**Background**

Small workshops and technical schools still sand panels and housings by hand. It is dusty, uneven work. We sell ready-made, guarded sanding cells to them from a catalogue, and need a six-axis industrial robot arm with a sanding head for these cells. Most buyers have no robot engineer, and many will later fit other tools to the same arm.

**Goals**

- Carry 7 kg on the tool face, tool included, at a reach of 700 mm from the waist axis to the wrist centre.
- Sand coarse and then fine in one run, with nobody changing the tool, and press on the work with up to 40 N.
- Turn half round in 1 s with full payload; the waist covers 300° or more.
- Repeat a position within ±0.05 mm, for later tools.
- Offer signals and compressed air close to the wrist.
- Hold still when the power fails, and know its position when it returns.
- Volume: 1,200 a year.

**Constraints**

- At most 50 kg with its head, so that two people can set it on the stand.
- The stand has four M12 threads at 154 x 174 mm and two 6 mm dowels. The dowels are 120 mm apart, on a line parallel to the 154 mm side, 93 mm from the pattern's centre.
- Tool face to ISO 9409-1-31.5-4-M5.
- The cell supplies 220 V and air at 8 bar. Its cabinet holds the controller and motor drives, and valves in the cell switch the air. Average power is 350 W.
- IP54 against sanding dust and splashes, at 5 to 40 °C.
- No electric cable may run outside the arm, where it would snag on work. Air hoses may, next to the head.
- A control fault must not let the waist run past its range and tear its leads.

# The design

## What a stretched arm with a sander asks of each joint

The worst holding case is the arm level and straight. The links are 340 mm and √(360² + 50²) = 363 mm, so the wrist centre is 703 mm from the shoulder axis, which crosses the waist axis. The pad is 221 mm further out. The head takes about 1.7 kg of the 7 kg. The other 5.3 kg, taken at the pad, loads the shoulder with 5.3 × 9.81 × 0.924 = 48 N m and the pitch axis with 5.3 × 9.81 × 0.221 = 11.5 N m. Links, drives and head add the rest; their masses are estimates until the first arm is weighed.

| Axis | Motor torque × ratio, N m | Reducer rated / peak, N m | Needed, N m |
|---|---|---|---|
| Waist | 2.39 × 80 × 38/30 = 242 | 118 / 304 | 37 (40 N sideways at the pad) |
| Shoulder | 2.39 × 80 = 191 | 134 / 304 | 129 |
| Elbow | 1.27 × 80 × 32/24 = 135 | 63 / 137 | 58 |
| Roll | 0.64 × 50 × 40/32 = 40 | 16 / 34 | 14.4 |
| Pitch | 0.32 × 100 × 30/36 = 27 | 16 / 34 | 14.8 |
| Flange | 0.16 × 50 = 8 | 5.4 / 18 | at most 2.1 to hold the head (1.7 kg at 124 mm) |

The reducers set the limit everywhere. I use strain wave units because ±0.05 mm at this reach leaves no room for gear backlash. Each has its own crossed roller output bearing.

The half turn is a matter of inertia. The payload has 5.3 × 0.924² = 4.5 kg m², and the links about as much again. At 304 N m the waist reaches 355°/s in about 0.2 s, and half a turn takes about 0.7 s.

## Choices that shape the arm

| Question | Taken | Rejected, and why |
|---|---|---|
| Two grades of paper | Two air sanders at right angles on one head | A tool changer: pitch has 1.2 N m to spare, and 7 kg moved out by 17 mm uses that up |
| Leads past waist and roll | Hollow reducers, with the motor beside them on a belt | Motors on the axis: they would block the hole that the leads need |
| Elbow motor | Across the upper arm, on a belt | On the axis it would end 75 + 27.5 + 110 = 212.5 mm from the middle; the arm's cover ends at 121 |
| Shoulder, elbow, pitch | Drive on the left, support bearing on the right | One-sided joints: 40 N sideways at the pad tilts the shoulder by 37 N m, all on the reducer's bearing, and the leads lose their way through the other side |

The shoulder motor sits on its axis. It is 120 mm long and fits inside the hub, the right cheek and its cover. The flange motor sits directly behind its reducer in the wrist.

## Getting the leads through a 19 mm hole

The roll reducer is the bottleneck. Eight leads and air lines pass it: five of 4 mm, two of 3 mm and one of 2.5 mm, or 82 mm² together. A tube with a 17 mm bore (227 mm²) is 36% full, so the loose, greased cores can move. They are held at a clip in the elbow and a tie in the forearm, 233 mm apart. ±200° over that length is 858° per metre; the leads are ordered for 180° in 200 mm, or 900° per metre.

Sander air uses two 4 × 2.9 mm lines inside the arm. From ports on the forearm, two hoses cross the wrist in a free loop to a manifold on the head. Each sander has its own line, so the cell's valves run one at a time.

## Stopping a runaway

A rib under the turntable meets a buffered pin in the base at 170.6° either way. At peak torque the pin takes 304 / 0.095 = 3.2 kN, which gives about 184 MPa at the weakest section of its taper. S235 in bar of this size yields at 225 MPa. A control fault can call up the motor's 3 × 242 = 726 N m, which gives about 440 MPa, and the arm swings in with ½ × 9 × 6.2² = 173 J. In a full-speed runaway the pin is meant to bend and be renewed, rather than break a casting; how far it bends has to be worked out, and the pin thickened if the rib gets past. The elbow has a smaller pin, because just beyond 190° its hood would strike the upper arm. In a runaway both pin and hood may need renewing.

Every motor has a spring-applied brake and a multi-turn encoder. A lithium cell on a small board in the base keeps the turn counts; cell and holder aren't in the model yet.

## Materials and processes at 1,200 a year

| Pieces | Material | Process | What it asks of the shape |
|---|---|---|---|
| Base, shoulder, upper arm, elbow, forearm, wrist, two bolted-on cheeks | Aluminium A356 | Sand cast, nearly all with cores, milled, painted | Walls of mostly 5 to 8 mm; bosses at threads; stock on seats |
| Covers, hood, cable dome | ABS | Injection moulded, painted | 2.5 mm wall, draft, parting on the rim |
| Reducer pulleys, bearing journals, roll tube, tool stem | 6061-T6 | Turned, then milled or drilled | Bearing seats finished in one set-up |
| Tool flange, motor adapter, pitch input shaft | Steel C45 | Turned, drilled | Short threads, thin flanges |
| Waist tube, elbow sleeve | Acetal | Turned | Flared mouths for the leads |
| Stop pins | S235, S355 | Turned | A neck that can bend |
| Motor plates, connector plate | S235 | Laser-cut, tapped | Flat; slots tension the belts |
| Port plate, wrist cap, sander bracket and holders | 5052 | Laser-cut, some folded | One thickness per piece |
| Air manifold | 6061-T6 | Milled, drilled | Straight passages |
| Seals | Closed-cell foam | Die-cut | Flat |

The links are hollow with undercut rooms, which sand cores form and a plain die cannot. At the upper arm's neck, about 84 × 110 mm with 5 mm walls, 304 N m gives about 6 MPa. Stiffness and casting set the wall there, not strength.

Aluminium outgrows steel by about 0.06 mm on a 125 mm ring over 50 K. The support bearings' seats are therefore bored 0.06 mm tight at the shoulder and 0.04 mm at elbow and pitch, and the bearings have C4 play.

Motors, reducers, belts, bearings, sanders, connectors and air fittings are bought.

## Keeping dust out of the joints

A lip on the base runs in a greased groove of the turntable. A 70 × 90 mm lip seal runs on a hardened ring at the roll joint. Shoulder and elbow use the reducers' seals and sealed bearings. The pitch and flange reducers are open units; how well their output bearings keep dust out is to be tested. If it gets in, each needs an outer seal. Covers and the plates over openings sit on foam, and collars or rebates set its squeeze.

## Bolting to the left cheeks first, then closing on the right

1. Base, waist drive, stop pin, shoulder and waist tube; then the harness is drawn up through the waist and clipped, and the dome covers it.
2. The upper arm, with its motor and reducer inside, slides in from the right; the right cheek and its bearing close the joint.
3. Elbow drive and elbow, then the second cheek.
4. Roll drive, forearm, wrist, pitch drive, flange drive.
5. The rest of the harness, drawn in with bare contacts; then ports, covers and sanding head.

The backup cell is changed by drawing out the connector plate with the board on it. The wrist's leads form a separate loom with couplings in the forearm. The waist and roll belts encircle the harness, which has to be drawn back to change them.

## Check against the brief

| Target | Verdict |
|---|---|
| 7 kg | To be tested: estimates leave 4% at the shoulder and 7 to 10% at elbow, pitch and roll |
| 700 mm reach | Met: 703 mm |
| Coarse and fine in one run | To be tested: no tool change is needed, and the fine pad's end stays 11 mm off the work while the coarse one runs, but both sanders get less than their rated pressure |
| 40 N on the work | To be tested; at the fine pad's far end, with the wrist bent square, roll needs 40 × 0.210 = 8.4 N m, and about 2.9 N m for wrist and head, of 16 |
| Half turn in 1 s | To be tested; about 0.7 s |
| Waist 300° | Met: 340° |
| ±0.05 mm | To be tested |
| Signals and air near the wrist | Met: 12 poles and two air ports on the forearm; the sanders use both ports |
| Holds and remembers after a power cut | To be tested; six brakes, backed-up encoders |
| 50 kg | Met: 41.7 kg, estimated |
| Stand and tool face | Met: M12 holes at 154 × 174 mm, 6 mm dowel holes 120 mm apart and 93 mm off centre; four M5 on a 31.5 mm circle; tool screws may enter the face by only 5 mm |
| 220 V, 350 W average | To be tested |
| IP54, 5 to 40 °C | To be tested |
| No outside electric cable | Met with this head: all leads run inside. A later tool's signal cable would cross the wrist outside; its route is still to be settled with the cell's maker |
| Waist stopped after a fault | Open: the pin's bending must be calculated, then tested in a runaway |

Weak spots still open:

- The small air lines starve the coarse sander, which shares its line with two blow nozzles. I expect about 4.3 bar where it is rated for 6, and 5.4 bar at the fine one. Wider lines must be found room for in the roll tube.
- Shoulder, roll, pitch and flange have no stop pins and rely on the controller. Before release each needs a stop or a safety-rated limit.
- In some flange positions the head meets the forearm before the pitch axis reaches its 120°, so the controller must keep it out of there, by limits yet to be mapped.
- With the flange turned far, the hose loop swings past the fine pad's plane. That pad works with the flange near zero; how far it may turn is yet to be determined.

design.py (build123d, millimetres) builds the pieces and their assembly, and ends with product, the parts list, where each made piece names the folder of its shop programs. Its other words: bodies: what moves as one, the first standing still; joins: how the copies of a body hold; joints: a tree, each at 0 in the pose drawn; couples: gears, screws, belts and cables; cables: drawn only; order: each copy with the way it comes from, and how far; show: about six seconds of the product at work; stands: false if it is held, hung or bolted down; mounted: what a wall, door or bench holds; part_of: the larger machine; yearly: how many are made in a year; spec: the ratings, loads, sizes and flows of such a product; drives: what moves each axis; tools: tool points with their payload. Part 1 of 5:

FILE: design.py
"""Six-axis industrial arm, 7 kg, 700 mm, with a twin orbital sanding head.

Each link has its own frame on its axis: x forward, y to the robot's left, z up in the zero pose.
The drives lie on the left; the right cheeks are bolted on and carry the harness.
"""
import math
from collections import namedtuple
from functools import cache
from itertools import combinations

from build123d import *


# ---------------------------------------------------------------- axes and pose
SHOULDER_Z, ARM_L, ELBOW_OFFSET, FOREARM_L, FLANGE_X = 385, 340, 50, 360, 89
Q1, Q2, Q3, Q4, Q5, Q6 = 18, -7, 38, 3, 53, 26  # degrees from the zero pose

BASE = Rot(0, 0, -90)
SHOULDER = BASE * Rot(0, 0, Q1)
ARM = SHOULDER * Pos(0, 0, SHOULDER_Z) * Rot(0, Q2, 0)
ELBOW = ARM * Pos(0, 0, ARM_L) * Rot(0, Q3, 0)
FOREARM = ELBOW * Pos(0, 0, ELBOW_OFFSET) * Rot(Q4, 0, 0)
WRIST = FOREARM * Pos(FOREARM_L, 0, 0) * Rot(0, Q5, 0)
TOOL = WRIST * Pos(FLANGE_X, 0, 0) * Rot(Q6, 0, 0) * Rot(0, -90, 0)  # on the flange face; the tool hangs along -z

# ---------------------------------------------------------------- kinds of feature
PITCH = {2.5: 0.45, 3: 0.5, 4: 0.7, 5: 0.8, 6: 1.0, 12: 1.75}
CLEAR = {2.5: 2.9, 3: 3.4, 4: 4.5, 5: 5.5, 6: 6.6, 12: 13.5}
HEAD = {2.5: 4.5, 3: 5.5, 4: 7, 5: 8.5, 6: 10, 12: 18}
WALL, COVER_WALL, LEAD_IN, PLAY = 5, 2.5, 0.5, 0.04
FACING = 1.5  # what a cored seat is cast higher, to be spot-faced
GASKET_T, GASKET_FREE, SEAL_T, SEAL_FREE = 0.5, 0.8, 1, 1.5  # closed-cell foam, fitted and free: under the covers, and under plates and dome
UP, DOWN = (Align.CENTER, Align.CENTER, Align.MIN), (Align.CENTER, Align.CENTER, Align.MAX)
FLIP, HALF_TURN = Rot(180, 0, 0), Rot(0, 0, 180)

# A feature's place is its mouth, with z pointing out of the metal.
Bore = namedtuple("Bore", "at d depth lead", defaults=[0])
Recess = namedtuple("Recess", "at w h r depth")
Holes = namedtuple("Holes", "spots d depth")
Screws = namedtuple("Screws", "spots m length grip")  # spots lie on the tapped face; the heads bear grip above it
Clip = namedtuple("Clip", "at d reach m length wall width", defaults=[5, 10, 2.3, 14.4])  # a P-clip: the bundle runs along y, the screw stands at x = reach
Stop = namedtuple("Stop", "at shank shank_l sunk cone_l tip reach buffer")  # a pin whose shank begins sunk below its place, and whose tip carries a buffer
CLIP_LEGS, SHELF_T, TERMINAL_T, STAR_WASHER_T, EARTH_BOSS_D, SEAL_W = 1.8, 9, 0.8, 0.5, 11, 3.5


def top(x, y, z):
    return Pos(x, y, z)


def under(x, y, z):
    return Pos(x, y, z) * FLIP


def left(x, y, z):
    return Pos(x, y, z) * Rot(-90, 0, 0)


def right(x, y, z):
    return Pos(x, y, z) * Rot(90, 0, 0)


def front(x, y, z):
    return Pos(x, y, z) * Rot(0, 90, 0)


def rear(x, y, z):
    return Pos(x, y, z) * Rot(0, -90, 0)


def polar(radius, degrees):
    return radius * math.cos(math.radians(degrees)), radius * math.sin(math.radians(degrees))


def ring(at, pcd, count, start=0):
    return [at * Pos(*polar(pcd / 2, start + 360 * k / count)) for k in range(count)]


def pairs(*points):
    """Each point and its mirror image across the first axis' zero."""
    return [(s * a, b) for a, b in points for s in ((1, -1) if a else (1,))]


def grid(at, w, h):
    return [at * Pos(x, y) for x, y in pairs((w / 2, h / 2), (w / 2, -h / 2))]


def raised(spots, height):
    return [spot * Pos(0, 0, height) for spot in spots]


def heads(screws):
    return raised(screws.spots, screws.grip)


def clip_screw(clip):
    return Screws([clip.at * Pos(clip.reach, 0)], clip.m, clip.length, CLIP_LEGS)


def tube_screws(at, tube):
    return Screws(ring(at, tube.pcd, 2), 3, 8, TUBE_FLANGE_T)


def earth_screw(spot):
    return Screws([spot], 4, 8, TERMINAL_T + STAR_WASHER_T)


def spot_faces(seats, d):
    """Flat-bottomed cuts down to these seats; they are masked, and stay bare metal."""
    return Holes([seat * Pos(0, 0, FACING + 0.5) for seat in seats], d, FACING + 0.5)


def zero_marks(*spots, depth=1):
    """Flat-bottomed dots on both sides of a joint, which stand in line in the zero pose."""
    return Holes([spot * Pos(0, 0, 1) for spot in spots], 2, depth + 1)


def rebate(at, w, h, r):
    """The seat of a plate's foam seal, round an opening of this size."""
    return Recess(at, w + 2 * SEAL_W, h + 2 * SEAL_W, r + SEAL_W, SEAL_T)


def stop_seat(stop):
    return Bore(stop.at * Pos(0, 0, -stop.sunk), stop.shank, stop.shank_l, LEAD_IN)


def thread_depth(screws):
    return screws.length - screws.grip + 2 * PITCH[screws.m]


def drill_depth(screws):
    return thread_depth(screws) + 2 * PITCH[screws.m]


# ---------------------------------------------------------------- bought drives
# Servos of 3000 rpm rated and 6500 at most (750 W: 6000), with three times their torque for speeding up (50 W: three and a half).
# Flanges, pilots and shaft diameters are catalogue sizes; motors 1, 5 and 6 are ordered with short shafts. The bodies are the short ones built for robots, and no one maker's
Motor = namedtuple("Motor", "watts torque frame flange pilot pcd m shaft shaft_l key stator brake_d brake_l encoder_d encoder_l outlet", defaults=["side"])
M750 = Motor(750, 2.39, 80, 8, 70, 90, 6, 19, 35, 6, 64, 68, 34, 50, 22)
M750_SHORT, M750_REAR = M750._replace(shaft_l=30), M750._replace(outlet="rear")
M400 = Motor(400, 1.27, 60, 6, 50, 70, 4, 14, 30, 5, 58, 50, 32, 44, 20)
M200 = M400._replace(watts=200, torque=0.64, stator=42)
M100 = Motor(100, 0.32, 40, 4, 30, 46, 3, 8, 20, 3, 51, 35, 24, 32, 14, "corner")
M50 = M100._replace(watts=50, torque=0.16, stator=40)
POWER_LEADS, ENCODER_LEAD, USER_LEAD = {1: 5.5, 2: 5.5, 3: 5, 4: 5, 5: 4, 6: 4}, 3, 4  # bunches of loose single cores, each drawn as one strand
FEED_LEAD, AIR_LINE, EARTH_WIRE = 7, 4, 2.5

# Strain wave units in catalogue sizes: the flange's input side lies on z = 0, the output face looks up. They are ordered with a reamed dowel hole in the output.
# 1 to 4 are housed units. 5 (SHD-17-2SH) and 6 (SHF-14-2SH) are open hat units: their flange is the crossed roller's outer ring, and their body the flexspline's bore.
Reducer = namedtuple("Reducer", "ratio od flange pcd n m body depth out_z out_d out_pcd out_angles out_m bore in_d in_z in_pcd in_n in_m skirt dowel")
TWELVE, EIGHT = tuple(range(15, 360, 30)), tuple(a + 22.5 for a in range(0, 360, 45))
R1 = Reducer(80, 147, 11, 132, 12, 5, 115, 32.5, 25, 97, 72, TWELVE, 5, 36, 54, -39.5, 45, 6, 4, 4, 5)
R2 = Reducer(80, 138, 11, 125, 12, 5, 113, 16, 26, 97, 72, TWELVE, 5, M750.shaft, 0, 0, 0, 0, 0, 0, 5)
R3 = Reducer(80, 115, 9, 102, 12, 4, 90, 27.5, 21, 76, 57, TWELVE, 4, 29, 42, -33.5, 35.5, 6, 3, 5, 4)
R4 = Reducer(50, 84, 7, 74, 12, 3, 64, 28.5, 20, 54, 40, TWELVE, 3, 19, 32, -35.5, 25.5, 6, 3, 5, 3)
R5 = Reducer(100, 80, 16.5, 74, 12, 3, 42, 0, 18.5, 59, 52, TWELVE, 3, 15, 27, 11.5, 21, 4, 3, 0, 3)
R6 = Reducer(50, 70, 16.5, 64, 8, 3, 35, 0, 23.5, 50, 44, EIGHT, 3, M50.shaft, 0, 0, 0, 0, 0, 0, 3)
OUTPUT_PROUD, PILOT_DEPTH, BRIM_T, CAM_T, CAM_SUNK = 3.5, 2, 2.5, 5.5, 1.5
# Each m6 dowel is pressed into its link on the bench, over an anvil; the hole in the reducer slides over it, and its floor stays clear of the dowel
DOWEL_PRESS, STEEL_DOWEL_PRESS, DOWEL_PLAY, DOWEL_END_ROOM = 0.02, 0.01, 0.02, 0.5

Belt = namedtuple("Belt", "pitch width teeth driven driver face neck")  # HTD; teeth of the belt and of both pulleys, their length, and where they begin behind the reducer's input end
B1, B3, B4, B5 = Belt(5, 12, 58, 38, 30, 14, 0.5), Belt(5, 9, 100, 32, 24, 11, -5), Belt(3, 6, 64, 40, 32, 7, 1), Belt(3, 6, 98, 30, 36, 7, 15)
Tooth = namedtuple("Tooth", "land back depth root_r flank tip_r")  # a pulley's groove for the H profile of ISO 13050: a round root, flanks that flare by so many degrees, round tips
TOOTH = {5: Tooth(0.57, 1.17, 2.16, 1.6, 6, 0.48), 3: Tooth(0.38, 0.85, 1.28, 0.95, 10, 0.3)}
PULLEY_FLANGE_T = 1.2

Bearing = namedtuple("Bearing", "d od w flange", defaults=[0])
BEARING_2, BEARING_3, BEARING_5 = Bearing(100, 125, 13), Bearing(60, 78, 10), Bearing(60, 78, 10)
INPUT_BEARING, PILOT_BEARING = Bearing(8, 19, 6, 1.5), Bearing(5, 13, 4)
SEAL_4, SEAL_TRACK, ACCESS_CAP = Bearing(70, 90, 10), Bearing(60, 70, 25), Bearing(0, 50, 7)
SLIDE, FLOAT, SETTING = 0.03, 0.5, 0.3  # a support bearing finds its own place on its journal, and the journal or cheek on it, before the screws are tightened
GROWTH, WARMING = 10e-6, 50  # aluminium over steel, per K; and K over the shop's 20 C


def bearing_seat(at, bearing):
    """The casting is warmed to take the ring, and still grips it at 70 C; the bearing's C4 play is more than the fit takes up."""
    return Bore(at * FLIP, round(bearing.od * (1 - GROWTH * WARMING), 2), bearing.w, LEAD_IN)


def pitch_radius(belt, teeth):
    return teeth * belt.pitch / (2 * math.pi)


def centres(belt):
    """The distance between the pulleys at which the belt is tight."""
    r1, r2, c = pitch_radius(belt, belt.driven), pitch_radius(belt, belt.driver), belt.teeth * belt.pitch / 3
    for _ in range(20):
        a = math.asin((r1 - r2) / c)
        c = (belt.teeth * belt.pitch - r1 * (math.pi + 2 * a) - r2 * (math.pi - 2 * a)) / (2 * math.cos(a))
    return c


def pulley_web(belt):
    return belt.neck + belt.face


def input_screws(at, reducer, length, grip):
    return Screws(ring(at * input_end(reducer), reducer.in_pcd, reducer.in_n), reducer.in_m, length, grip)


def output_ring(at, reducer):
    return [at * Pos(*polar(reducer.out_pcd / 2, a), reducer.out_z) for a in reducer.out_angles]


def dowel_length(reducer):
    return 2 * reducer.dowel + 2


def dowel_spots(at, reducer):
    return [at * Pos(reducer.out_pcd / 2, 0, reducer.out_z)]


def dowel_holes(at, reducer, wall, press=DOWEL_PRESS):
    """Reamed through the wall of the link that a reducer drives."""
    return Holes([spot * FLIP for spot in dowel_spots(at, reducer)], reducer.dowel - press, wall + 1)


def input_end(reducer):
    return under(0, 0, reducer.in_z)


def flange_ring(at, reducer):
    return ring(at, reducer.pcd, reducer.n, 180 / reducer.n)


def motor_spots(motor):
    """The holes in a motor's flange; the 40 frame has two, on the diagonal that its sockets leave free."""
    return [polar(motor.pcd / 2, a) for a in ((135, 315) if motor.outlet == "corner" else range(45, 360, 90))]


def motor_ring(at, motor):
    """The tapped holes that a motor at this place is screwed to."""
    return [at * under(x, y, 0) for x, y in motor_spots(motor)]


# ---------------------------------------------------------------- base
FOOT_L, FOOT_W, FOOT_T, FOOT_R, FOOT_EDGE = 180, 200, 12, 6, 13
BASE_H, WAIST_R, BASE_CORNER_R, FOOT_BLEND = 207, 119, 103, 4
DECK_Z, DECK_T = 197, 12
WASHER_D, WASHER_T = 24, 2.5
FLOOR_SCREWS = Screws(grid(top(0, 0, 0), FOOT_L - 2 * FOOT_EDGE, FOOT_W - 2 * FOOT_EDGE), 12, FOOT_T + 2 * WASHER_T, FOOT_T + 2 * WASHER_T)
FLOOR_DOWELS = Holes([under(x, y, 0) for x, y in pairs((60, 93))], 6, FOOT_T + 3)  # H7, for two ISO 2338 pins in the stand
REDUCER_1 = top(0, 0, DECK_Z)
LIP_R, LIP_T, LIP_H, LIP_GAP = 114.5, 2.5, 4, 1  # a lip on the base stands up inside the turntable's skirt; the labyrinth is packed with grease
BASE_WELL = Bore(top(0, 0, BASE_H + LIP_H), 2 * (LIP_R - LIP_T), BASE_H + LIP_H - DECK_Z)
DRAINS = Holes([Rot(0, 0, a) * front(WAIST_R, 0, DECK_Z + 1.5) for a in (-145, 145)], 4, 10)
SEAT_1 = Bore(REDUCER_1, R1.body + PLAY, R1.depth + 1, LEAD_IN)
SCREWS_1 = Screws(flange_ring(REDUCER_1, R1), R1.m, 20, R1.flange)
MOTOR_1_ANGLE, MOTOR_1_Z, PLATE_1_T = 55, 128, 6
MOTOR_1 = Rot(0, 0, MOTOR_1_ANGLE) * top(centres(B1), 0, MOTOR_1_Z)
PLATE_1_PITCH, PLATE_1_TRAVEL = 18, 6  # in its slots the motor comes in by 4 to take belt 1
PLATE_1_SPOTS = [(x, y) for x in (-34, PLATE_1_PITCH - 34) for y in (-48, 48)]
PLATE_1_SCREWS = Screws([MOTOR_1 * under(x, y, PLATE_1_T) for x, y in PLATE_1_SPOTS], 6, 16, PLATE_1_T)
BOTTOM_T = 2
BOTTOM_RECESS, BOTTOM_OPENING = Recess(under(0, 0, 0), 173, 193, 60, 5), (150, 170, 50.5)
BOTTOM_REBATE = rebate(under(0, 0, BOTTOM_RECESS.depth), *BOTTOM_OPENING)
PLATE_1_FACES = [Bore(MOTOR_1 * under(x, y, BOTTOM_RECESS.depth - MOTOR_1_Z), 23, MOTOR_1_Z + PLATE_1_T - BOTTOM_RECESS.depth)
                 for x, y in PLATE_1_SPOTS + [(x + PLATE_1_PITCH / 2, y) for x, y in PLATE_1_SPOTS[:2]]]
BOTTOM_SCREWS = Screws([under(x, y, BOTTOM_RECESS.depth) for x, y in pairs((82, 25), (82, -25), (15, 92), (15, -92))], 4, 8, BOTTOM_T)
PANEL_LEAN, PANEL_W, PANEL_H, PANEL_T, PANEL_OPENING = 8.5, 78, 132, 4, (106, 64, 6)  # it lies flush in the back, and comes out with the board and its cell
PANEL = rear(-96.5, 0, 85) * Rot(0, -PANEL_LEAN, 0)
PANEL_RECESS = Recess(PANEL * Pos(0, 0, 6), PANEL_H + 2, PANEL_W + 2, 7, 6)
PANEL_REBATE = rebate(PANEL, *PANEL_OPENING)
PANEL_SCREWS = Screws(grid(PANEL, PANEL_H - 12, PANEL_W - 16), 4, 10, PANEL_T)
POWER_SPOT, SIGNAL_SPOT, AIR_SPOTS, SIGNAL_SOCKET_D = (16, 0), (-29, -10), [(-18, 20), (-35, 15)], 25
POWER_SOCKET_D, POWER_FLANGE, POWER_PITCH = 41.5, 50.8, 39.7  # MIL-DTL-5015, shell 28
POWER_SOCKET = PANEL * Pos(*POWER_SPOT, PANEL_T)
POWER_SCREWS = Screws(grid(POWER_SOCKET, POWER_PITCH, POWER_PITCH), 3, 8, 3.2)
BOARD_L, BOARD_W, BOARD_T, STANDOFF_H = 96, 60, 1.6, 40
BOARD = PANEL * under(0, 0, -STANDOFF_H)
NOTCH_W, NOTCH_DEPTH, NOTCH_R = 40, 10, 3  # in the board's lower edge: the plate's leads lie in it while the board passes the opening
BOARD_SPOTS = pairs((BOARD_L / 2 - 5, BOARD_W / 2 - 5), (BOARD_L / 2 - 5, 5 - BOARD_W / 2))
ENCODER_SPOTS, BOARD_FEED_SPOT, CELL_SPOT = [(x, y) for y in (22, -2) for x in (-24, 0, 24)], (0, 10), (0, -18)
STOP_ANGLE, STOP_R = -135, 95
STOP_1 = Stop(Rot(0, 0, STOP_ANGLE) * top(STOP_R, 0, DECK_Z), 20, 36, 30, 30, 12, 13, 16)
STOP_POCKET, STOP_WALL = Recess(STOP_1.at, 24, 56, 10, STOP_1.sunk), 7  # cored, and packed with grease
KNOCK_OUT = Holes([stop_seat(STOP_1).at], 10, STOP_1.shank_l + STOP_WALL + 3)
STOP_RIB_AT, STOP_RIB, STOP_RIB_ROOT, STOP_RIB_X, STOP_RIB_Z = Rot(0, 0, STOP_ANGLE + 180), 15, 26, 76, DECK_Z + 2.5
BOND, STRETCH = 0.02, 0.97  # a stop pin is bonded into its bore and stands on its floor; a buffer is stretched over its pin
BASE_SHELF_Z, CLIP_BOSS_D = 58, 10
BASE_CLIP = Clip(under(0, -48, BASE_SHELF_Z) * Rot(0, 0, 90), 16, 14.5)
BASE_EARTH = earth_screw(under(-19, -70, BASE_SHELF_Z - 1) * HALF_TURN)
BASE_EARTH_FACE = spot_faces(BASE_EARTH.spots, PLATE_1_FACES[0].d)
BASE_ZERO = Holes([left(0, WAIST_R, BASE_H - 12)], 5, 4)

# ---------------------------------------------------------------- shoulder
TABLE_Z, TABLE_TOP, CHEEK_Y, SHOULDER_SEAM, SHOULDER_FACE, CHEEK_R = BASE_H + 1, 253, 57, 99, 126, 75
TABLE_ROWS = [(WAIST_R + 6, 229), (WAIST_R - 4, 242), (104, 248), (78, TABLE_TOP)]  # radius, height
APRON_X, APRON_SLOPE, APRON_R = 62, 25, 600  # from here on the turntable falls away to the front, under the arm
CHEEK_ROWS = [(236, 90, 94), (245, 76, 84), (256, 66, 77), (278, 60, 72), (320, 65, 72), (358, 73, 74)]  # height, front, back
SHOULDER_COVER_ROWS, CHEEK_BLEND, LEFT_COVER_R, HEEL = CHEEK_ROWS[3:], 4, 16, 0.2  # the covers' lower ends slope in at the back, to stay on the turntable
LEDGE_Z, LEFT_COVER_Z, ZERO_Z, ZERO_L, ZERO_H, ZERO_R, ZERO_PITCH = 223, 243, 230, 40, 13, 2, 27
OUTPUT_1_Z = DECK_Z + R1.out_z
TABLE_HUB_Z = OUTPUT_1_Z - 4  # the underside of the turntable's hub, as cast
TABLE_RELIEF = Bore(under(0, 0, TABLE_Z), R1.body + 4, OUTPUT_1_Z - PILOT_DEPTH - TABLE_Z)
PILOT_1 = Bore(under(0, 0, OUTPUT_1_Z - PILOT_DEPTH), R1.out_d + PLAY, PILOT_DEPTH, LEAD_IN)
OUTPUT_1_SCREWS = Screws(output_ring(REDUCER_1, R1), R1.out_m, 16, 10)
OUTPUT_1_DOWELS = dowel_holes(REDUCER_1, R1, OUTPUT_1_SCREWS.grip)
TUBE_1_AT = top(0, 0, OUTPUT_1_Z + OUTPUT_1_SCREWS.grip)
OUTPUT_1_FACES = spot_faces(ring(TUBE_1_AT, 44, len(TWELVE), TWELVE[0]), 40)
SKIRT_R, SKIRT_GROOVE_W = LIP_R + LIP_GAP, 6  # the groove in which the base's lip runs
Tube = namedtuple("Tube", "bore od head head_l flange length pcd tongue")
TUBE_1, TUBE_4, TUBE_FLANGE_T, TONGUE_L = Tube(29, 33, 36, OUTPUT_1_SCREWS.grip, 56, 94, 46, 0), Tube(17, 18.6, 20, 8, 34, 78, 27, 28), 2, 14
BARB, BARB_L = 0.4, 3  # of the sleeves in the journals
TUBE_1_SEAT = Bore(under(0, 0, OUTPUT_1_Z), TUBE_1.head, TUBE_1.head_l + 1)
HUB_LEFT, HUB_RIGHT, HUB_R, HUB_STEP, HUB_STEP_W = 46, -55, 74, 1.5, 6
REDUCER_2 = left(0, HUB_LEFT, 0)  # in the upper arm's frame
AXIS_2 = Pos(0, 0, SHOULDER_Z)
OUTPUT_2_Y = HUB_LEFT + R2.out_z
CHEEK_RELIEFS = [Bore(AXIS_2 * right(0, CHEEK_Y, 0), R2.od + 3, 6.5), Bore(AXIS_2 * right(0, CHEEK_Y + 6.5, 0), R2.body + 3, R2.out_z - PILOT_DEPTH - R2.flange - 6.5)]
PILOT_2 = Bore(AXIS_2 * right(0, OUTPUT_2_Y - PILOT_DEPTH, 0), R2.out_d + PLAY, PILOT_DEPTH, LEAD_IN)
OUTPUT_2_SCREWS = Screws(output_ring(AXIS_2 * REDUCER_2, R2), R2.out_m, 16, 10)
OUTPUT_2_DOWELS = dowel_holes(AXIS_2 * REDUCER_2, R2, OUTPUT_2_SCREWS.grip)
OUTPUT_2_FACE = Bore(AXIS_2 * left(0, OUTPUT_2_Y + OUTPUT_2_SCREWS.grip + 3, 0), 86, 3)
COVER_GRIP = 3 + GASKET_T
SHOULDER_COVER_SPOTS = [*pairs((0, 452.5), (61, 414)), (62, 340), (-65.5, 340), (52.5, 272), (-64, 272)]
LEFT_COVER_SCREWS = Screws([left(x, SHOULDER_SEAM, z) for x, z in SHOULDER_COVER_SPOTS], 4, 10, COVER_GRIP)
RIGHT_COVER_SCREWS = Screws([right(x, -SHOULDER_SEAM, z) for x, z in SHOULDER_COVER_SPOTS + pairs((30, ZERO_Z))], 4, 10, COVER_GRIP)
SUPPORT_WALL = 8
SUPPORT_2_SCREWS = Screws([right(x, -CHEEK_Y, z) for x, z in pairs((84, 232), (46, 238))], 6, 20, SUPPORT_WALL)
SUPPORT_2_PINS = [right(x, -CHEEK_Y, z) for x, z in pairs((33, 245))]  # spring pins, driven once the cheek has centred itself on the journal and is screwed tight
DOWEL_D, DOWEL_L, SPRING_PIN_L = 6, 12, 2 * SUPPORT_WALL
BEARING_2_AT = AXIS_2 * right(0, -CHEEK_Y, 0)
BEARING_2_SEAT = bearing_seat(BEARING_2_AT, BEARING_2)
ZERO_PLATE, ZERO_PLATE_T, ZERO_HOLE_D = left(0, WAIST_R - 4, ZERO_Z), 4, 9
ZERO_RECESS = Recess(ZERO_PLATE * Pos(0, 0, 5), ZERO_L + 1, ZERO_H + 1, ZERO_H / 2, 5)
ZERO_PLATE_SCREWS = Screws([ZERO_PLATE * Pos(x, 0) for x in (-ZERO_PITCH / 2, ZERO_PITCH / 2)], 4, 10, ZERO_PLATE_T)
ZERO_BLOCK, ZERO_BLOCK_T = right(0, -SHOULDER_SEAM, ZERO_Z), 18
ZERO_BLOCK_SCREWS = Screws([ZERO_BLOCK * Pos(x, 0) for x in (-ZERO_PITCH / 2, ZERO_PITCH / 2)], 4, 20, ZERO_BLOCK_T - 4)
DOME_R, DOME_H, DOME_GAP, DOME_SEAL_FREE = 53, 33, 1.9, 3
DOME_SCREWS = Screws([top(x, y, TABLE_TOP) for x, y in pairs((45, -16), (45, -41))], 3, 8, 2.5 + SEAL_T)
TABLE_CLIP = BASE_CLIP._replace(at=top(0, -48, TABLE_TOP))
TABLE_EARTH = earth_screw(top(-21, -48, TABLE_TOP + 1) * Rot(0, 0, 90))
TABLE_EARTH_FACE = spot_faces(TABLE_EARTH.spots, OUTPUT_1_FACES.d)
SHOULDER_MARKS = zero_marks(AXIS_2 * front(CHEEK_R, CHEEK_Y + 4, 0))

# ---------------------------------------------------------------- upper arm
FORK_Y, FOOT_Y, ARM_SEAM, ARM_FACE, ARM_TOP_R, ARM_LEDGE_Z, BRIDGE_Z, ARM_CROWN = 65, 42, 95, 121, 72, 104, 198, 3
# height, front, back, half width, half width between the bevels, depth of the bevels
ARM_ROWS = [(40, 56, 62, 54.5, 36, 16), (62, 39, 62, 54.5, 36, 16), (78, 27, 62, 54.5, 36, 16), (96, 22, 62, 55, 36, 16), (110, 22, 62, 68, 40, 16), (124, 24, 62, 93, 48, 16), (139, 28, 64, 119, 56, 16),
            (154, 29.5, 64, 125, 61, 16), (184, 33, 64, 125, 63, 17), (202, 44, 64, 125, 63, 18), (220, 60, 64, 125, 63, 19), (244, 66, 65, 125, 63, 20), (ARM_L, ARM_TOP_R, ARM_TOP_R, 125, 63, 21)]
GATE_FLAT = HUB_R + 0.4  # where the gate is milled off under the hub
FORK_BLEND, BRIDGE_FRONT_R, BRIDGE_BACK_R = 7, 22, 28
HUB_FACE = Bore(REDUCER_2 * Pos(0, 0, 10), R2.od + 3, 10)
SEAT_2 = Bore(REDUCER_2, R2.body + PLAY, R2.depth + 1.6, LEAD_IN)
SCREWS_2 = Screws(flange_ring(REDUCER_2, R2), R2.m, 20, R2.flange)
MOTOR_2 = left(0, 20, 0) * HALF_TURN
MOTOR_2_FACE = Bore(MOTOR_2 * under(0, 0, -2), 106, 2)
MOTOR_2_PILOT = Bore(REDUCER_2 * Pos(0, 0, -SEAT_2.depth), M750.pilot + PLAY, 11)
MOTOR_2_SCREWS = Screws(motor_ring(MOTOR_2, M750), M750.m, 16, M750.flange)
SHAFT_2_SCREW = Screws([MOTOR_2 * Pos(0, 0, M750.shaft_l)], M750.m, 16, 4)
O_RING_D, O_RING_CORD = 108, 2
JOURNAL_2_OD, JOURNAL_2_T, JOURNAL_2_BORE, JOURNAL_2_END = 136, 8, 87, -CHEEK_Y - BEARING_2.w - 1
# The whole harness, motor 2's leads too, is clipped to a block on the journal's end; the pad keeps it off the warm brake
HUB_CLIP_ANGLE, HUB_CLIP_R, HUB_BLOCK_T, HUB_BLOCK_RADII, HUB_BLOCK_SPAN = 30, 36.5, 10, (36, 56), 54
HUB_BLOCK = right(0, JOURNAL_2_END, 0) * Rot(0, 0, HUB_CLIP_ANGLE)
HUB_BLOCK_SCREWS = Screws([HUB_BLOCK * Pos(*polar((JOURNAL_2_BORE + BEARING_2.d) / 4, a)) for a in (-20, 20)], 3, 16, HUB_BLOCK_T)
HUB_CLIP = BASE_CLIP._replace(at=HUB_BLOCK * Pos(HUB_CLIP_R, 0, HUB_BLOCK_T))
SADDLE_T, SADDLE_L, SADDLE_ANGLE, SADDLE_SPAN = 2, 30, 106, 68
HUB_SADDLE = right(0, MOTOR_2.position.Y - M750.stator - M750.brake_l, 0) * Rot(0, 0, SADDLE_ANGLE)
JOURNAL_2 = right(0, HUB_RIGHT + JOURNAL_2_T, 0)
JOURNAL_2_SEAT = Bore(right(0, HUB_RIGHT, 0), JOURNAL_2_OD, JOURNAL_2_T, LEAD_IN)
JOURNAL_2_SCREWS = Screws(ring(JOURNAL_2, 124, 6), 4, 10, 3.5)
AXIS_3 = Pos(0, 0, ARM_L)
SEAT_3_Y = 75
REDUCER_3 = AXIS_3 * right(0, SEAT_3_Y, 0)
RELIEF_3 = Bore(AXIS_3 * right(0, FORK_Y, 0), R3.od + 2, SEAT_3_Y - FORK_Y)
SEAT_3 = Bore(REDUCER_3, R3.body + PLAY, 13, LEAD_IN)
SCREWS_3 = Screws(flange_ring(REDUCER_3, R3), R3.m, 16, R3.flange)
MOTOR_3_Y, MOTOR_3_ANGLE, PLATE_3_T = 85, 5.5, 4
MOTOR_3 = AXIS_3 * Rot(0, MOTOR_3_ANGLE, 0) * left(0, MOTOR_3_Y, -centres(B3)) * Rot(0, 0, 90)
PLATE_3_SPOTS = [(x, y) for x in (-45, -61) for y in (-16, 16)]
PLATE_3_SCREWS = Screws([MOTOR_3 * Pos(x, y) for x, y in PLATE_3_SPOTS], 5, 12, PLATE_3_T)
PLATE_3_PAD = Recess(MOTOR_3 * Pos(-50, 0, 4), 48, 61, 6.5, 4)
TONGUE, TONGUE_ROWS = left(-17, 0, 176), [(72, ARM_SEAM - 2), (55, 110), (32, ARM_FACE + 2)]  # the covers' round lower end: radius, y
ARM_COVER_SPOTS = [*pairs((0, 399.5), (57, 357)), (56, 270), (-54.5, 270), (32, 204), (-52, 210), (17.5, 148), (-52.5, 150)]
ARM_COVER_SCREWS = Screws([left(x, ARM_SEAM, z) for x, z in ARM_COVER_SPOTS], 4, 10, COVER_GRIP)
SUPPORT_COVER_SCREWS = ARM_COVER_SCREWS._replace(spots=[right(x, -ARM_SEAM, z) for x, z in ARM_COVER_SPOTS])
SUPPORT_3_SCREWS = Screws([right(x, -FOOT_Y, z) for x, z in ((7, 113), (-45, 113), (10, 176), (-45, 176))], 6, 20, SUPPORT_WALL)
SUPPORT_3_DOWELS = [right(x, -FOOT_Y, 146) for x in (12, -48)]
ARM_WINDOW = right(-18, -FOOT_Y, 139)  # the harness leaves the neck for the right cheek
Lining = namedtuple("Lining", "bore od length")
Journal = namedtuple("Journal", "bearing bore flange flange_t pcd m wall reach sleeve_bore")
ELBOW_Y, WRIST_Y, WRIST_GAP = 62, 29, 30
JOURNAL_3 = Journal(BEARING_3, 48, 82, 4, 73, 4, SUPPORT_WALL, SUPPORT_WALL + FORK_Y - ELBOW_Y + BEARING_3.w, 44)
JOURNAL_3_AT = AXIS_3 * right(0, -FORK_Y - JOURNAL_3.wall, 0)
JOURNAL_3_FACE = Bore(AXIS_3 * right(0, -ARM_SEAM, 0), JOURNAL_3.flange + 1, ARM_SEAM - FORK_Y - JOURNAL_3.wall)
JOURNAL_3_SEAT = Bore(JOURNAL_3_AT, BEARING_3.d + 4, JOURNAL_3.wall + 3, LEAD_IN)
JOURNAL_3_SCREWS = Screws(ring(JOURNAL_3_AT, JOURNAL_3.pcd, 4, 45), JOURNAL_3.m, 10, JOURNAL_3.flange_t)
ARM_CLIP = Clip(right(-10, -FORK_Y - SUPPORT_WALL - 4, 232), 13, 14, length=8)
ARM_EARTH = earth_screw(right(-34, -FORK_Y - SUPPORT_WALL - 5, 268) * Rot(0, 0, -30))
ARM_EARTH_FACE = spot_faces(ARM_EARTH.spots, 13)
STOP_3_R, STOP_3_ANGLE = 53, 175
STOP_3 = Stop(AXIS_3 * right(0, -FORK_Y, 0) * under(*polar(STOP_3_R, STOP_3_ANGLE), 0), 16, 22, 4.5, 2, 12, 12, 16)
STOP_3_SEAT = Bore(STOP_3.at, STOP_3.shank, STOP_3.sunk + STOP_3.shank_l, LEAD_IN)
ARM_MARKS = zero_marks(front(HUB_R, CHEEK_Y - 6, 0), AXIS_3 * front(ARM_TOP_R - 1, FORK_Y + 4, 0))

# ---------------------------------------------------------------- elbow
NOSE_X = 203
# x, half width, bottom, foot of the upper bevel, top edge, half width of the top
ELBOW_ROWS = [(-86, 50, 14, 82, 100, 36), (-78, 58, -12, 91, 110, 43), (-58, 61.5, -47, 98, 118, 46), (-20, ELBOW_Y, -63, 102, 124, 47), (20, ELBOW_Y, -56, 103, 126, 47),
              (62, ELBOW_Y, -30, 103, 126, 47), (104, ELBOW_Y, -17, 102, 125, 47), (134, 61, -12, 101, 120, 47), (NOSE_X, 57, -4, 95, 103, 46)]
ELBOW_CROWN = 3.5
HOOD_SLOPE = 23
HOOD_SEAM = Pos(0, 0, 80) * Rot(0, -HOOD_SLOPE, 0)
HOOD_SCREWS = Screws([HOOD_SEAM * Pos(x, y) for y, x in pairs((55, 0), (46, 97))], 4, 10, COVER_GRIP)
OUTPUT_3 = AXIS_3.inverse() * REDUCER_3
OUTPUT_3_Y = SEAT_3_Y - R3.out_z
ELBOW_RELIEF = Bore(left(0, ELBOW_Y + 1, 0), R3.body + 3, ELBOW_Y + 1 - OUTPUT_3_Y - PILOT_DEPTH)
HEADS_3_RELIEF = Bore(ELBOW_RELIEF.at, R3.pcd + HEAD[R3.m] + 3, ELBOW_Y + 1 - (SEAT_3_Y - R3.flange - R3.m - 2))  # 2 clear of the heads of reducer 3's screws
PILOT_3 = Bore(left(0, OUTPUT_3_Y + PILOT_DEPTH, 0), R3.out_d + PLAY, PILOT_DEPTH, LEAD_IN)
OUTPUT_3_SCREWS = Screws(output_ring(OUTPUT_3, R3), R3.out_m, 12, 7)
OUTPUT_3_FACES, OUTPUT_3_DOWELS = spot_faces(heads(OUTPUT_3_SCREWS), 10), dowel_holes(OUTPUT_3, R3, OUTPUT_3_SCREWS.grip + FACING)
BEARING_3_AT = left(0, -ELBOW_Y, 0)
BEARING_3_SEAT = bearing_seat(BEARING_3_AT, BEARING_3)
ELBOW_RANGE, STOP_GROOVE_W, STOP_GROOVE_DEPTH = (-190, 51), STOP_3.buffer + 2, STOP_3.reach + 1 - FORK_Y + ELBOW_Y
STOP_GROOVE_ENDS = STOP_3_ANGLE + ELBOW_RANGE[0] + 0.5, STOP_3_ANGLE + ELBOW_RANGE[1] + 1  # the buffer meets them at -190.6 and 53 degrees
SEAT_4_X = 160
REDUCER_4 = front(SEAT_4_X, 0, ELBOW_OFFSET)
SEAL_4_SEAT = Bore(front(NOSE_X, 0, ELBOW_OFFSET), SEAL_4.od, SEAL_4.w, LEAD_IN)
NOSE_BORE = Bore(SEAL_4_SEAT.at * Pos(0, 0, -SEAL_4.w), R4.od + 2, NOSE_X - SEAL_4.w - SEAT_4_X)
SEAT_4 = Bore(REDUCER_4, R4.body + PLAY, 11, LEAD_IN)
SCREWS_4 = Screws(flange_ring(REDUCER_4, R4), R4.m, 12, R4.flange)
MOTOR_4_X, BRACKET_4_T, BRACKET_4_TRAVEL = 93, 4, 6  # in its slots the motor drops 4 to take belt 4, and is drawn up with a spring balance
MOTOR_4 = front(MOTOR_4_X, 0, ELBOW_OFFSET + centres(B4))
BRACKET_4_SPOTS = [(x, y) for x in (3, 20) for y in (-38, 38)]
BRACKET_4_SCREWS = Screws([MOTOR_4 * under(x, y, BRACKET_4_T) for x, y in BRACKET_4_SPOTS], 4, 12, BRACKET_4_T)
BRACKET_4_FACES = spot_faces(BRACKET_4_SCREWS.spots, 18)
ELBOW_SHELF_X, ELBOW_SHELF_Z = -30, 39.7  # its clip holds the harness on axis 4, far enough back to spread the twist
ELBOW_CLIP = Clip(top(ELBOW_SHELF_X, 0, ELBOW_SHELF_Z) * Rot(0, 0, 90), ARM_CLIP.d, ARM_CLIP.reach)
ELBOW_EARTH = earth_screw(top(ELBOW_SHELF_X, 32, ELBOW_SHELF_Z + 1) * HALF_TURN)
ELBOW_EARTH_FACE = spot_faces(ELBOW_EARTH.spots, ARM_EARTH_FACE.d)
ELBOW_MARKS = zero_marks(left(ARM_TOP_R + 5, ELBOW_Y, 0), top(NOSE_X - 4, 0, ELBOW_ROWS[-1][4] + ELBOW_CROWN))
EYE_PAD = Recess(top(128, 0, 128), 22, 52, 6.5, 7)
EYE_SCREWS = Screws([EYE_PAD.at * Pos(0, y, -EYE_PAD.depth) for y in (-17, 17)], 4, 8, 3)

# ---------------------------------------------------------------- forearm
FOREARM_X, FOREARM_H, FOREARM_R, FOREARM_SEAM, FOREARM_FACE = NOSE_X + 2, 54, 49, 48, 59.5
FOREARM_COVER_INSETS = [(FOREARM_SEAM + GASKET_T, 1.5), (55.5, 5.5), (FOREARM_FACE, 15)]
OUTPUT_4_X = SEAT_4_X + R4.out_z
SPIGOT_X, TRACK_PRESS = OUTPUT_4_X - PILOT_DEPTH, 0.04  # the roll seal runs on a hardened, ground ring that is pressed onto the spigot
PILOT_4 = Bore(rear(SPIGOT_X, 0, 0), R4.out_d + PLAY, PILOT_DEPTH, LEAD_IN)
OUTPUT_4_SCREWS = Screws(output_ring(front(SEAT_4_X, 0, 0), R4), R4.out_m, 12, TUBE_4.head_l)
TUBE_4_SEAT = Bore(rear(OUTPUT_4_X, 0, 0), TUBE_4.head, TUBE_4.head_l + 1)
TUBE_4_AT = front(OUTPUT_4_X + TUBE_4.head_l, 0, 0)
TIE_T, TIE_W, ROLL_BUNDLE_D = 1.2, 3.6, 12
ROLL_TIE = TUBE_4_AT * Pos(0, 0, TUBE_4.tongue - 6) * Rot(0, 0, 90)  # binds the harness to the roll tube's tongue
OUTPUT_4_FACE, OUTPUT_4_DOWELS = spot_faces([TUBE_4_AT], 47), dowel_holes(front(SEAT_4_X, 0, 0), R4, OUTPUT_4_SCREWS.grip)
AXIS_5 = Pos(FOREARM_L, 0, 0)

REDUCER_5_Y, CARRIER_T, INPUT_FLANGE_T, PULLEY_SEAT_D, FLAT_DEPTH, FLAT_RUN_OUT = 44, 3, 2.5, 7, 0.5, 2
REDUCER_5 = AXIS_5 * right(0, REDUCER_5_Y, 0)
SEAT_5 = Bore(AXIS_5 * left(0, FOREARM_SEAM, 0), R5.od + PLAY, FOREARM_SEAM - WRIST_GAP + 1, LEAD_IN)
# The carrier closes reducer 5 and holds its input bearing. A stepped sleeve centres it on the reducer while they are screwed together; the cheek's bore centres the reducer, and the tail takes the torque
CARRIER, CARRIER_D, TAIL_L, TAIL_W, TAIL_R = REDUCER_5 * FLIP, R5.od - 0.2, 54, 60, 6
TAIL_SEAT = Recess(SEAT_5.at * Pos(-TAIL_L / 2, 0), TAIL_L + 2, TAIL_W + 2, TAIL_R + 1, FOREARM_SEAM - REDUCER_5_Y)
CARRIER_SCREWS = Screws([CARRIER * Pos(x, y) for y, x in pairs((6, -48), (24, -40))], 4, 10, CARRIER_T)
SCREWS_5 = Screws(flange_ring(REDUCER_5, R5), R5.m, 20, R5.flange)
INPUT_5, INPUT_5_SCREWS = REDUCER_5 * input_end(R5), input_screws(REDUCER_5, R5, 8, INPUT_FLANGE_T)
INPUT_BEARING_AT, INPUT_BEARING_SEAT = CARRIER * Pos(0, 0, -INPUT_BEARING.flange), Bore(FLIP, INPUT_BEARING.od - 0.01, CARRIER_T + 0.5, 0.3)
PULLEY_SEAT_Z = R5.in_z - INPUT_BEARING.flange + INPUT_BEARING.w + FLOAT
PITCH_SET_SCREWS = Screws([Rot(0, 0, a) * front(PULLEY_SEAT_D / 2 - FLAT_DEPTH, 0, PULLEY_SEAT_Z + 2.8) for a in (0, 120)], 3, 8, 8)  # on two flats of the input shaft
MOTOR_5_Y, PLATE_5_T = 33.5, 4
MOTOR_5 = left(FOREARM_L - centres(B5), MOTOR_5_Y, 0)
PLATE_5_SPOTS = [(x, y) for x in (-11, 11) for y in (-28, 28)]
PLATE_5_SCREWS = Screws([MOTOR_5 * Pos(x, y) for x, y in PLATE_5_SPOTS], 3, 8, PLATE_5_T)
PLATE_5_PAD = Recess(MOTOR_5 * Pos(0, 0, 10), 48, 72, 6.5, 10)
BEARING_5_AT = AXIS_5 * left(0, -WRIST_GAP - 2 - BEARING_5.w, 0)  # in the right cheek; the journal turns with the wrist
BEARING_5_SEAT = bearing_seat(BEARING_5_AT, BEARING_5)
BEARING_5_ENTRY = Bore(AXIS_5 * right(0, -FOREARM_SEAM, 0), BEARING_5.od + 2.5, FOREARM_SEAM + BEARING_5_AT.position.Y)
BEARING_5_SHOULDER = Bore(BEARING_5_SEAT.at, BEARING_5.od - 4, BEARING_5.w + 5)
FOREARM_COVER_SPOTS = [(x, z) for z, x in pairs((46.5, 214), (44, 294), (30, 391))]
FOREARM_COVER_SCREWS = Screws([left(x, FOREARM_SEAM, z) for x, z in FOREARM_COVER_SPOTS], 3, 8, 2.5 + GASKET_T)
FOREARM_RIGHT_SCREWS = FOREARM_COVER_SCREWS._replace(spots=[FLIP * spot for spot in FOREARM_COVER_SCREWS.spots])
PORTS, PORTS_L, PORTS_W, PORTS_T = top(243, 0, 56), 50, 76, 3
PORTS_WINDOW, PORTS_OPENING = PORTS * Pos(0, -2), (33, 58, 6)
PORTS_REBATE = rebate(PORTS_WINDOW, *PORTS_OPENING)
PORTS_SCREWS = Screws(grid(PORTS, PORTS_L - 9, PORTS_W - 9), 3, 8, PORTS_T)
USER_SOCKET_SPOT, USER_SOCKET_D = (0, -17), 16
AIR_PORT_SPOTS, SPARE_PORT_SPOTS = ([(x, 5), (-x, 19)] for x in (-8, 8))
ACCESS = Bore(front(317, 0, 0), ACCESS_CAP.od, 24)  # a 250 mm driver's way to the screws of reducer 4, closed by a cap
ACCESS_NECK = Bore(ACCESS.at, OUTPUT_4_FACE.d, ACCESS.depth + 4)
WRIST_CLIP = Clip(right(311, -44, -30) * Rot(0, 0, 90), 7, 11, 4, 6, 1.2, 10)
FEED_SPACER, SPACER_BORE, SPACER_D, SPACER_L = heads(FOREARM_COVER_SCREWS)[0], 3.2, 6, 10  # the left cover's upper rear screw is longer, and carries the feed hoses' clip on a spacer
FEED_CLIP = WRIST_CLIP._replace(at=FEED_SPACER * top(WRIST_CLIP.reach, 0, SPACER_L) * HALF_TURN, m=FOREARM_COVER_SCREWS.m, length=20)
FOREARM_LEFT_SCREWS = FOREARM_COVER_SCREWS._replace(spots=FOREARM_COVER_SCREWS.spots[1:])
FOREARM_EARTH = earth_screw(right(219, -26, -34) * Rot(0, 0, 50))
FOREARM_EARTH_FACE = spot_faces(FOREARM_EARTH.spots, ARM_EARTH_FACE.d)
# The wrist's leads are a loom of their own, which plugs into the harness behind the right cover. Neither plug enters the other's socket
Coupling = namedtuple("Coupling", "at w h length")
POWER_COUPLING = Coupling(Pos(250, -20.5, -33) * Rot(0, 0, -35) * front(0, 0, 0), 20, 12, 33)
ENCODER_COUPLING = Coupling(Pos(244, -39.5, -34) * Rot(0, 0, -25) * front(0, 0, 0), 7, 13, 25)
NOSE_WAY = R6.od / 2 + 3  # half the width between the cheeks where they stay as cast, and reducer 6 swings in
CHEEK_HOLE = Bore(left(290, -NOSE_WAY, 44), 4, 2)
FOREARM_MARKS = zero_marks(top(FOREARM_X + 4, 0, FOREARM_H), AXIS_5 * top(0, WRIST_GAP + 8, FOREARM_R - 1))

# ---------------------------------------------------------------- wrist and flange
WRIST_R, WRIST_NOSE_D, WRIST_FACE_X, WRIST_INSIDE, CAP_TILT = 47, R6.od - 1, 51, M50.frame / 2 + 1, 18
OUTPUT_5 = AXIS_5.inverse() * REDUCER_5
OUTPUT_5_Y = REDUCER_5_Y - R5.out_z
RELIEF_5 = Bore(left(0, WRIST_Y, 0), R5.od + 2, WRIST_Y - REDUCER_5_Y + R5.flange + FLOAT)  # clear of the reducer's outer ring
HEADS_5_GROOVE_W, HEADS_5_GROOVE_DEPTH = RELIEF_5.d - R5.pcd, RELIEF_5.depth + 2  # and of its screws' heads
PILOT_5 = Bore(RELIEF_5.at * Pos(0, 0, -RELIEF_5.depth), R5.out_d + PLAY, WRIST_Y - RELIEF_5.depth - OUTPUT_5_Y, 0.3)
OUTPUT_5_SCREWS = Screws(output_ring(OUTPUT_5, R5), R5.out_m, 8, 3)
DRIVER_WAY = OUTPUT_5_Y - OUTPUT_5_SCREWS.grip + WRIST_Y  # their seats are sunk, and they are driven, through holes in the right wall
OUTPUT_5_DOWELS = dowel_holes(OUTPUT_5, R5, OUTPUT_5_Y - WRIST_INSIDE + 1)
PILOT_BEARING_SEAT = Bore(left(0, OUTPUT_5_Y, 0), PILOT_BEARING.od - 0.01, PILOT_BEARING.w - 1, 0.3)  # carries the inner end of the input shaft
PILOT_BEARING_AT, PILOT_BEARING_RELIEF = PILOT_BEARING_SEAT.at * Pos(0, 0, -PILOT_BEARING_SEAT.depth), Bore(PILOT_BEARING_SEAT.at, PILOT_BEARING.od - 3, PILOT_BEARING_SEAT.depth + FLOAT)
WRIST_WINDOW = Bore(right(0, -WRIST_Y, 0), 40, WRIST_Y - WRIST_INSIDE + 2)
JOURNAL_5, JOURNAL_5_L, JOURNAL_5_BORE, JOURNAL_5_FLOOR = WRIST_WINDOW.at, -WRIST_Y - BEARING_5_AT.position.Y, 44, 2.2
JOURNAL_5_SCREWS = Screws(ring(JOURNAL_5, R5.out_pcd, 4), 3, 20, JOURNAL_5_L)
GRIP, GRIP_HOLE, GRIP_FLATS, GRIP_HEAD, GRIP_L, GRIP_CORD = top(0, 13, JOURNAL_5_FLOOR), 12, 10.8, 6.4, 16, 6.8  # a strain relief bush in the journal's floor holds the loom on the wrist's side
WRIST_EARTH = earth_screw(Rot(0, CAP_TILT, 0) * top(0, 0, -34) * HALF_TURN)  # opposite the cap
WRIST_EARTH_FACE = spot_faces(WRIST_EARTH.spots, ARM_EARTH_FACE.d)
ADAPTER, ADAPTER_T, ADAPTER_SPIGOT_D, ADAPTER_SPIGOT_L = front(WRIST_FACE_X, 0, 0), 4, 52, 2  # its spigot is the pilot of axis 6
PILOT_6 = Bore(ADAPTER, ADAPTER_SPIGOT_D, ADAPTER_SPIGOT_L + 0.5, 0.3)
ADAPTER_SCREWS = Screws([ADAPTER * Pos(*polar(29.5, a + turn)) for a in (-22.5, 22.5) for turn in (0, 180)], 4, 10, 1.7)  # sunk under reducer 6
ADAPTER_RIM_D, ADAPTER_RIM_L = R6.od + 2, 1.5  # centres reducer 6
MOTOR_6_TURN, REDUCER_6_TURN = Rot(0, 0, 90), Rot(0, 0, 180 / R6.n)
MOTOR_6 = ADAPTER * Pos(0, 0, -ADAPTER_SPIGOT_L) * MOTOR_6_TURN
REDUCER_6 = ADAPTER * Pos(0, 0, ADAPTER_T)
SHAFT_6_SCREW = Screws([MOTOR_6 * Pos(0, 0, M50.shaft_l)], M50.m, 8, 2)
SCREWS_6 = Screws(flange_ring(REDUCER_6 * REDUCER_6_TURN, R6), R6.m, 20, R6.flange)
ADAPTER_THREADS = [ADAPTER.inverse() * spot for spot in motor_ring(MOTOR_6, M50) + SCREWS_6.spots]
WRIST_MARKS = zero_marks(top(0, WRIST_Y - 4, WRIST_R - 1), top(WRIST_FACE_X - 4, 0, WRIST_NOSE_D / 2 + 0.5))
CAP, CAP_L, CAP_W, CAP_T = Rot(0, CAP_TILT, 0) * top(0, 0, WRIST_R - 4.5), 38, 32, 2
CAP_RECESS = Recess(CAP * Pos(0, 0, 6), CAP_L + 1, CAP_W + 1, 3.5, 6)
CAP_OPENING = 22, 22, 5
CAP_REBATE = rebate(CAP, *CAP_OPENING)
CAP_SCREWS = Screws(grid(CAP, CAP_L - 8, CAP_W - 8), 2.5, 6, CAP_T)
FLANGE_D, FLANGE_PCD, FLANGE_RECESS_D, FLANGE_RECESS_DEPTH, FLANGE_DOWEL = 40, 31.5, 20, 4, 5  # ISO 9409-1-31.5-4-M5
FLANGE_T = FLANGE_X - WRIST_FACE_X - ADAPTER_T - R6.out_z
FLANGE_RIM_D, FLANGE_RIM_T = R6.out_d + 4, 3
FLANGE_MARK = zero_marks(front(FLANGE_RIM_D / 2, 0, FLANGE_T - 1), depth=0.3)

# ---------------------------------------------------------------- sanding head
STEM_L, STEM_D, STEM_TOP_D, STEM_FOOT_D, STEM_FLANGE_T, STEM_FOOT_PCD = 41, 19, 41, 56, 7, 46
BRACKET_T, BRACKET_R, BRACKET_BACK, BRACKET_W, BRACKET_DROP = 4, 6, -62, 68, 67
PAD_L, PAD_W, PAD_T, SHROUD_L, SHROUD_W, SHROUD_Z = 100, 72, 13, 84, 62, 31
SANDER_D, SANDER_H, INLET_Z, INLET_D, INLET_X = 56, 79, 55, 26, 62
TOOL_L, STAND_OFF = 132, 11  # the idle pad's end stays so far off the work
SANDER_A = top(0, 0, -TOOL_L)  # sanders stand on their pads, inlet toward +x
SANDER_B = Location(Plane((0, -124, STAND_OFF + PAD_L / 2 - TOOL_L), x_dir=(0, 0, 1), z_dir=(0, 1, 0)))
SANDER_SCREWS = Screws([top(x, y, SHROUD_Z) for x, y in pairs((25, 25), (25, -25))], 4, 10, BRACKET_T)
HOLDER_FOOT, HOLDER_PITCH, HOLDER_REACH, NECK_D, BRACKET_NOSE, BRACKET_SPAN = 30, 40, 33, 40, 31, (-117, 46)
HOLDER_A, HOLDER_B = SANDER_A, SANDER_B * Rot(0, 0, 90)
HOLDER_SCREWS = Screws([rear(BRACKET_BACK + BRACKET_T, y, SHROUD_Z + HOLDER_FOOT - 8) for y in (-HOLDER_PITCH / 2, HOLDER_PITCH / 2)], 5, 16, BRACKET_T)
HOLDER_NUTS = [spot * under(0, 0, -BRACKET_T) for spot in HOLDER_SCREWS.spots]
OUTPUT_6 = under(0, 0, FLANGE_T + R6.out_z)
FLANGE_SCREWS, OUTPUT_6_DOWELS = Screws(output_ring(OUTPUT_6, R6), R6.out_m, 8, FLANGE_RIM_T), dowel_holes(OUTPUT_6, R6, FLANGE_RIM_T, STEEL_DOWEL_PRESS)
FLANGE_DOWEL_AT = under(0, 0, 0) * Pos(*polar(FLANGE_PCD / 2, 315))
FLANGE_DOWEL_HOLE = Holes([FLANGE_DOWEL_AT], FLANGE_DOWEL, FLANGE_DOWEL + 1)
STEM_SCREWS = Screws(ring(under(0, 0, 0), FLANGE_PCD, 4), 5, 12, STEM_FLANGE_T)
FOOT_SCREWS = Screws(ring(top(0, 0, -STEM_L), STEM_FOOT_PCD, 4, 45), 5, 14, STEM_FLANGE_T)
CLINCH_NUTS, CLINCH_HOLE = [spot * under(0, 0, -BRACKET_T) for spot in FOOT_SCREWS.spots], 6.4
BRACKET_HOLES = [(y, -STEM_L - drop) for y in (-56, -44, -32, -8, 4) for drop in (20, 32, 44, 56)]
NOZZLES = [top(x, PAD_W / 2 + 7, SHROUD_Z + BRACKET_T) for x in (-30, -14)]  # in an ear of the holder, they blow down past the pad's edge onto the work
NOZZLE_EAR = top(-22, SHROUD_W / 2 + 7, SHROUD_Z), 32, 26, 5
# The manifold hangs behind the bracket, its outlets on top. The two feed hoses from the forearm come in from behind, under the sanders' outlets;
# a gallery, drilled from one end and plugged, leads on from the coarse sander's to the nozzles'
Fitting = namedtuple("Fitting", "name tube thread pitch thread_l hex hex_l body height collar insert orifice")
FITTING_6, FITTING_4 = Fitting("G1/8", 6, 9.73, 0.907, 6, 13, 5, 11.8, 16.5, 2.5, 17, 4.5), Fitting("M5", 4, 5, 0.8, 4, 10, 4, 9.8, 14.5, 2.2, 15, 2.5)
FEED_FITTING = FITTING_6._replace(tube=AIR_LINE, body=FITTING_4.body, height=FITTING_4.height, collar=FITTING_4.collar, insert=FITTING_4.insert, orifice=3)
MANIFOLD_L, MANIFOLD_W, MANIFOLD_H, MANIFOLD_R, GALLERY_Z, PASSAGE_D = 82, 16, 26, 2, -18, 6
MANIFOLD = top(BRACKET_BACK - MANIFOLD_W / 2, -74, -STEM_L - 17)
MANIFOLD_PORTS = [(fitting, top(0, y, 0)) for fitting, y in ((FITTING_6, -8), (FITTING_6, -27), (FITTING_4, 14), (FITTING_4, 32))]
MANIFOLD_INLETS = [port * rear(-MANIFOLD_W / 2, 0, GALLERY_Z) for _, port in MANIFOLD_PORTS[:2]]
GALLERY, GALLERY_PLUG = left(0, MANIFOLD_L / 2, GALLERY_Z), 6
Port = namedtuple("Port", "spots thread pitch threaded depth")
MANIFOLD_THREADS = [Port([port for _, port in MANIFOLD_PORTS[:2]] + MANIFOLD_INLETS, FITTING_6.thread, FITTING_6.pitch, FITTING_6.thread_l + 2, 11),
                    Port([port for _, port in MANIFOLD_PORTS[2:]], FITTING_4.thread, FITTING_4.pitch, FITTING_4.thread_l + 2, -GALLERY_Z),
                    Port([GALLERY], GALLERY_PLUG, PITCH[GALLERY_PLUG], 6, MANIFOLD_L / 2 - MANIFOLD_INLETS[0].position.Y)]
MANIFOLD_PASSAGES = Holes([port for _, port in MANIFOLD_PORTS[:2]], PASSAGE_D, 1 - GALLERY_Z)
MANIFOLD_SCREWS = Screws([MANIFOLD * front(MANIFOLD_W / 2, y, -9) for y in (-36, 24)], 4, 10, BRACKET_T)
HEAD_CLIP_HOLE = rear(BRACKET_BACK, *BRACKET_HOLES[12])  # a clip in the bracket's top row of holes takes the feed hoses' pull off the fittings
HEAD_CLIP = WRIST_CLIP._replace(at=HEAD_CLIP_HOLE * Rot(0, 0, -90) * Pos(-WRIST_CLIP.reach, 0), length=12)


# ================================================================ features
def bore(*bores):
    add([bore_shape(b) for b in bores], mode=Mode.SUBTRACT)


def bore_shape(b):
    mouth = [(b.d / 2 + b.lead, 0), (b.d / 2, -b.lead)] if b.lead else [(b.d / 2, 0)]
    return turned([(0, 0), *mouth, (b.d / 2, -b.depth), (0, -b.depth)]).moved(b.at)


def recess(*recesses):
    add([Solid.extrude(pad_face(r.at, r.w, r.h, r.r), r.at.z_axis.direction * -r.depth) for r in recesses], mode=Mode.SUBTRACT)


def drilled(*sets):
    add([drill_shape(holes.d, holes.depth).moved(spot) for holes in sets for spot in holes.spots], mode=Mode.SUBTRACT)


def faced(*sets):
    bore(*(Bore(spot, faces.d, faces.depth) for faces in sets for spot in faces.spots))


def tapped(*sets):
    add([drill_shape(s.m - PITCH[s.m], drill_depth(s), s.m, thread_depth(s)).moved(spot) for s in sets for spot in s.spots], mode=Mode.SUBTRACT)


def clearance(screws, sunk=0):
    """Through holes for screws; sunk: how far a counterbore reaches above the heads' seats."""
    with Locations(*heads(screws)):
        Cylinder(CLEAR[screws.m] / 2, screws.grip + 0.5, align=DOWN, mode=Mode.SUBTRACT)
        if sunk:
            Cylinder(HEAD[screws.m] / 2 + 0.5, sunk, align=UP, mode=Mode.SUBTRACT)


def drill_shape(d, depth, thread=0, threaded=0):
    mouth = [(thread / 2, 0), (thread / 2, -threaded), (d / 2, -threaded)] if thread else [(d / 2, 0)]
    return turned([(0, 0), *mouth, (d / 2, -depth), (0, -depth - 0.3 * d)])


def half_section(profile):
    return Face(Wire.make_polygon([(r, 0, z) for r, z in profile]))


def turned(profile):
    """The solid that a profile of (radius, z) sweeps about z."""
    return Solid.revolve(half_section(profile), 360, Axis.Z)
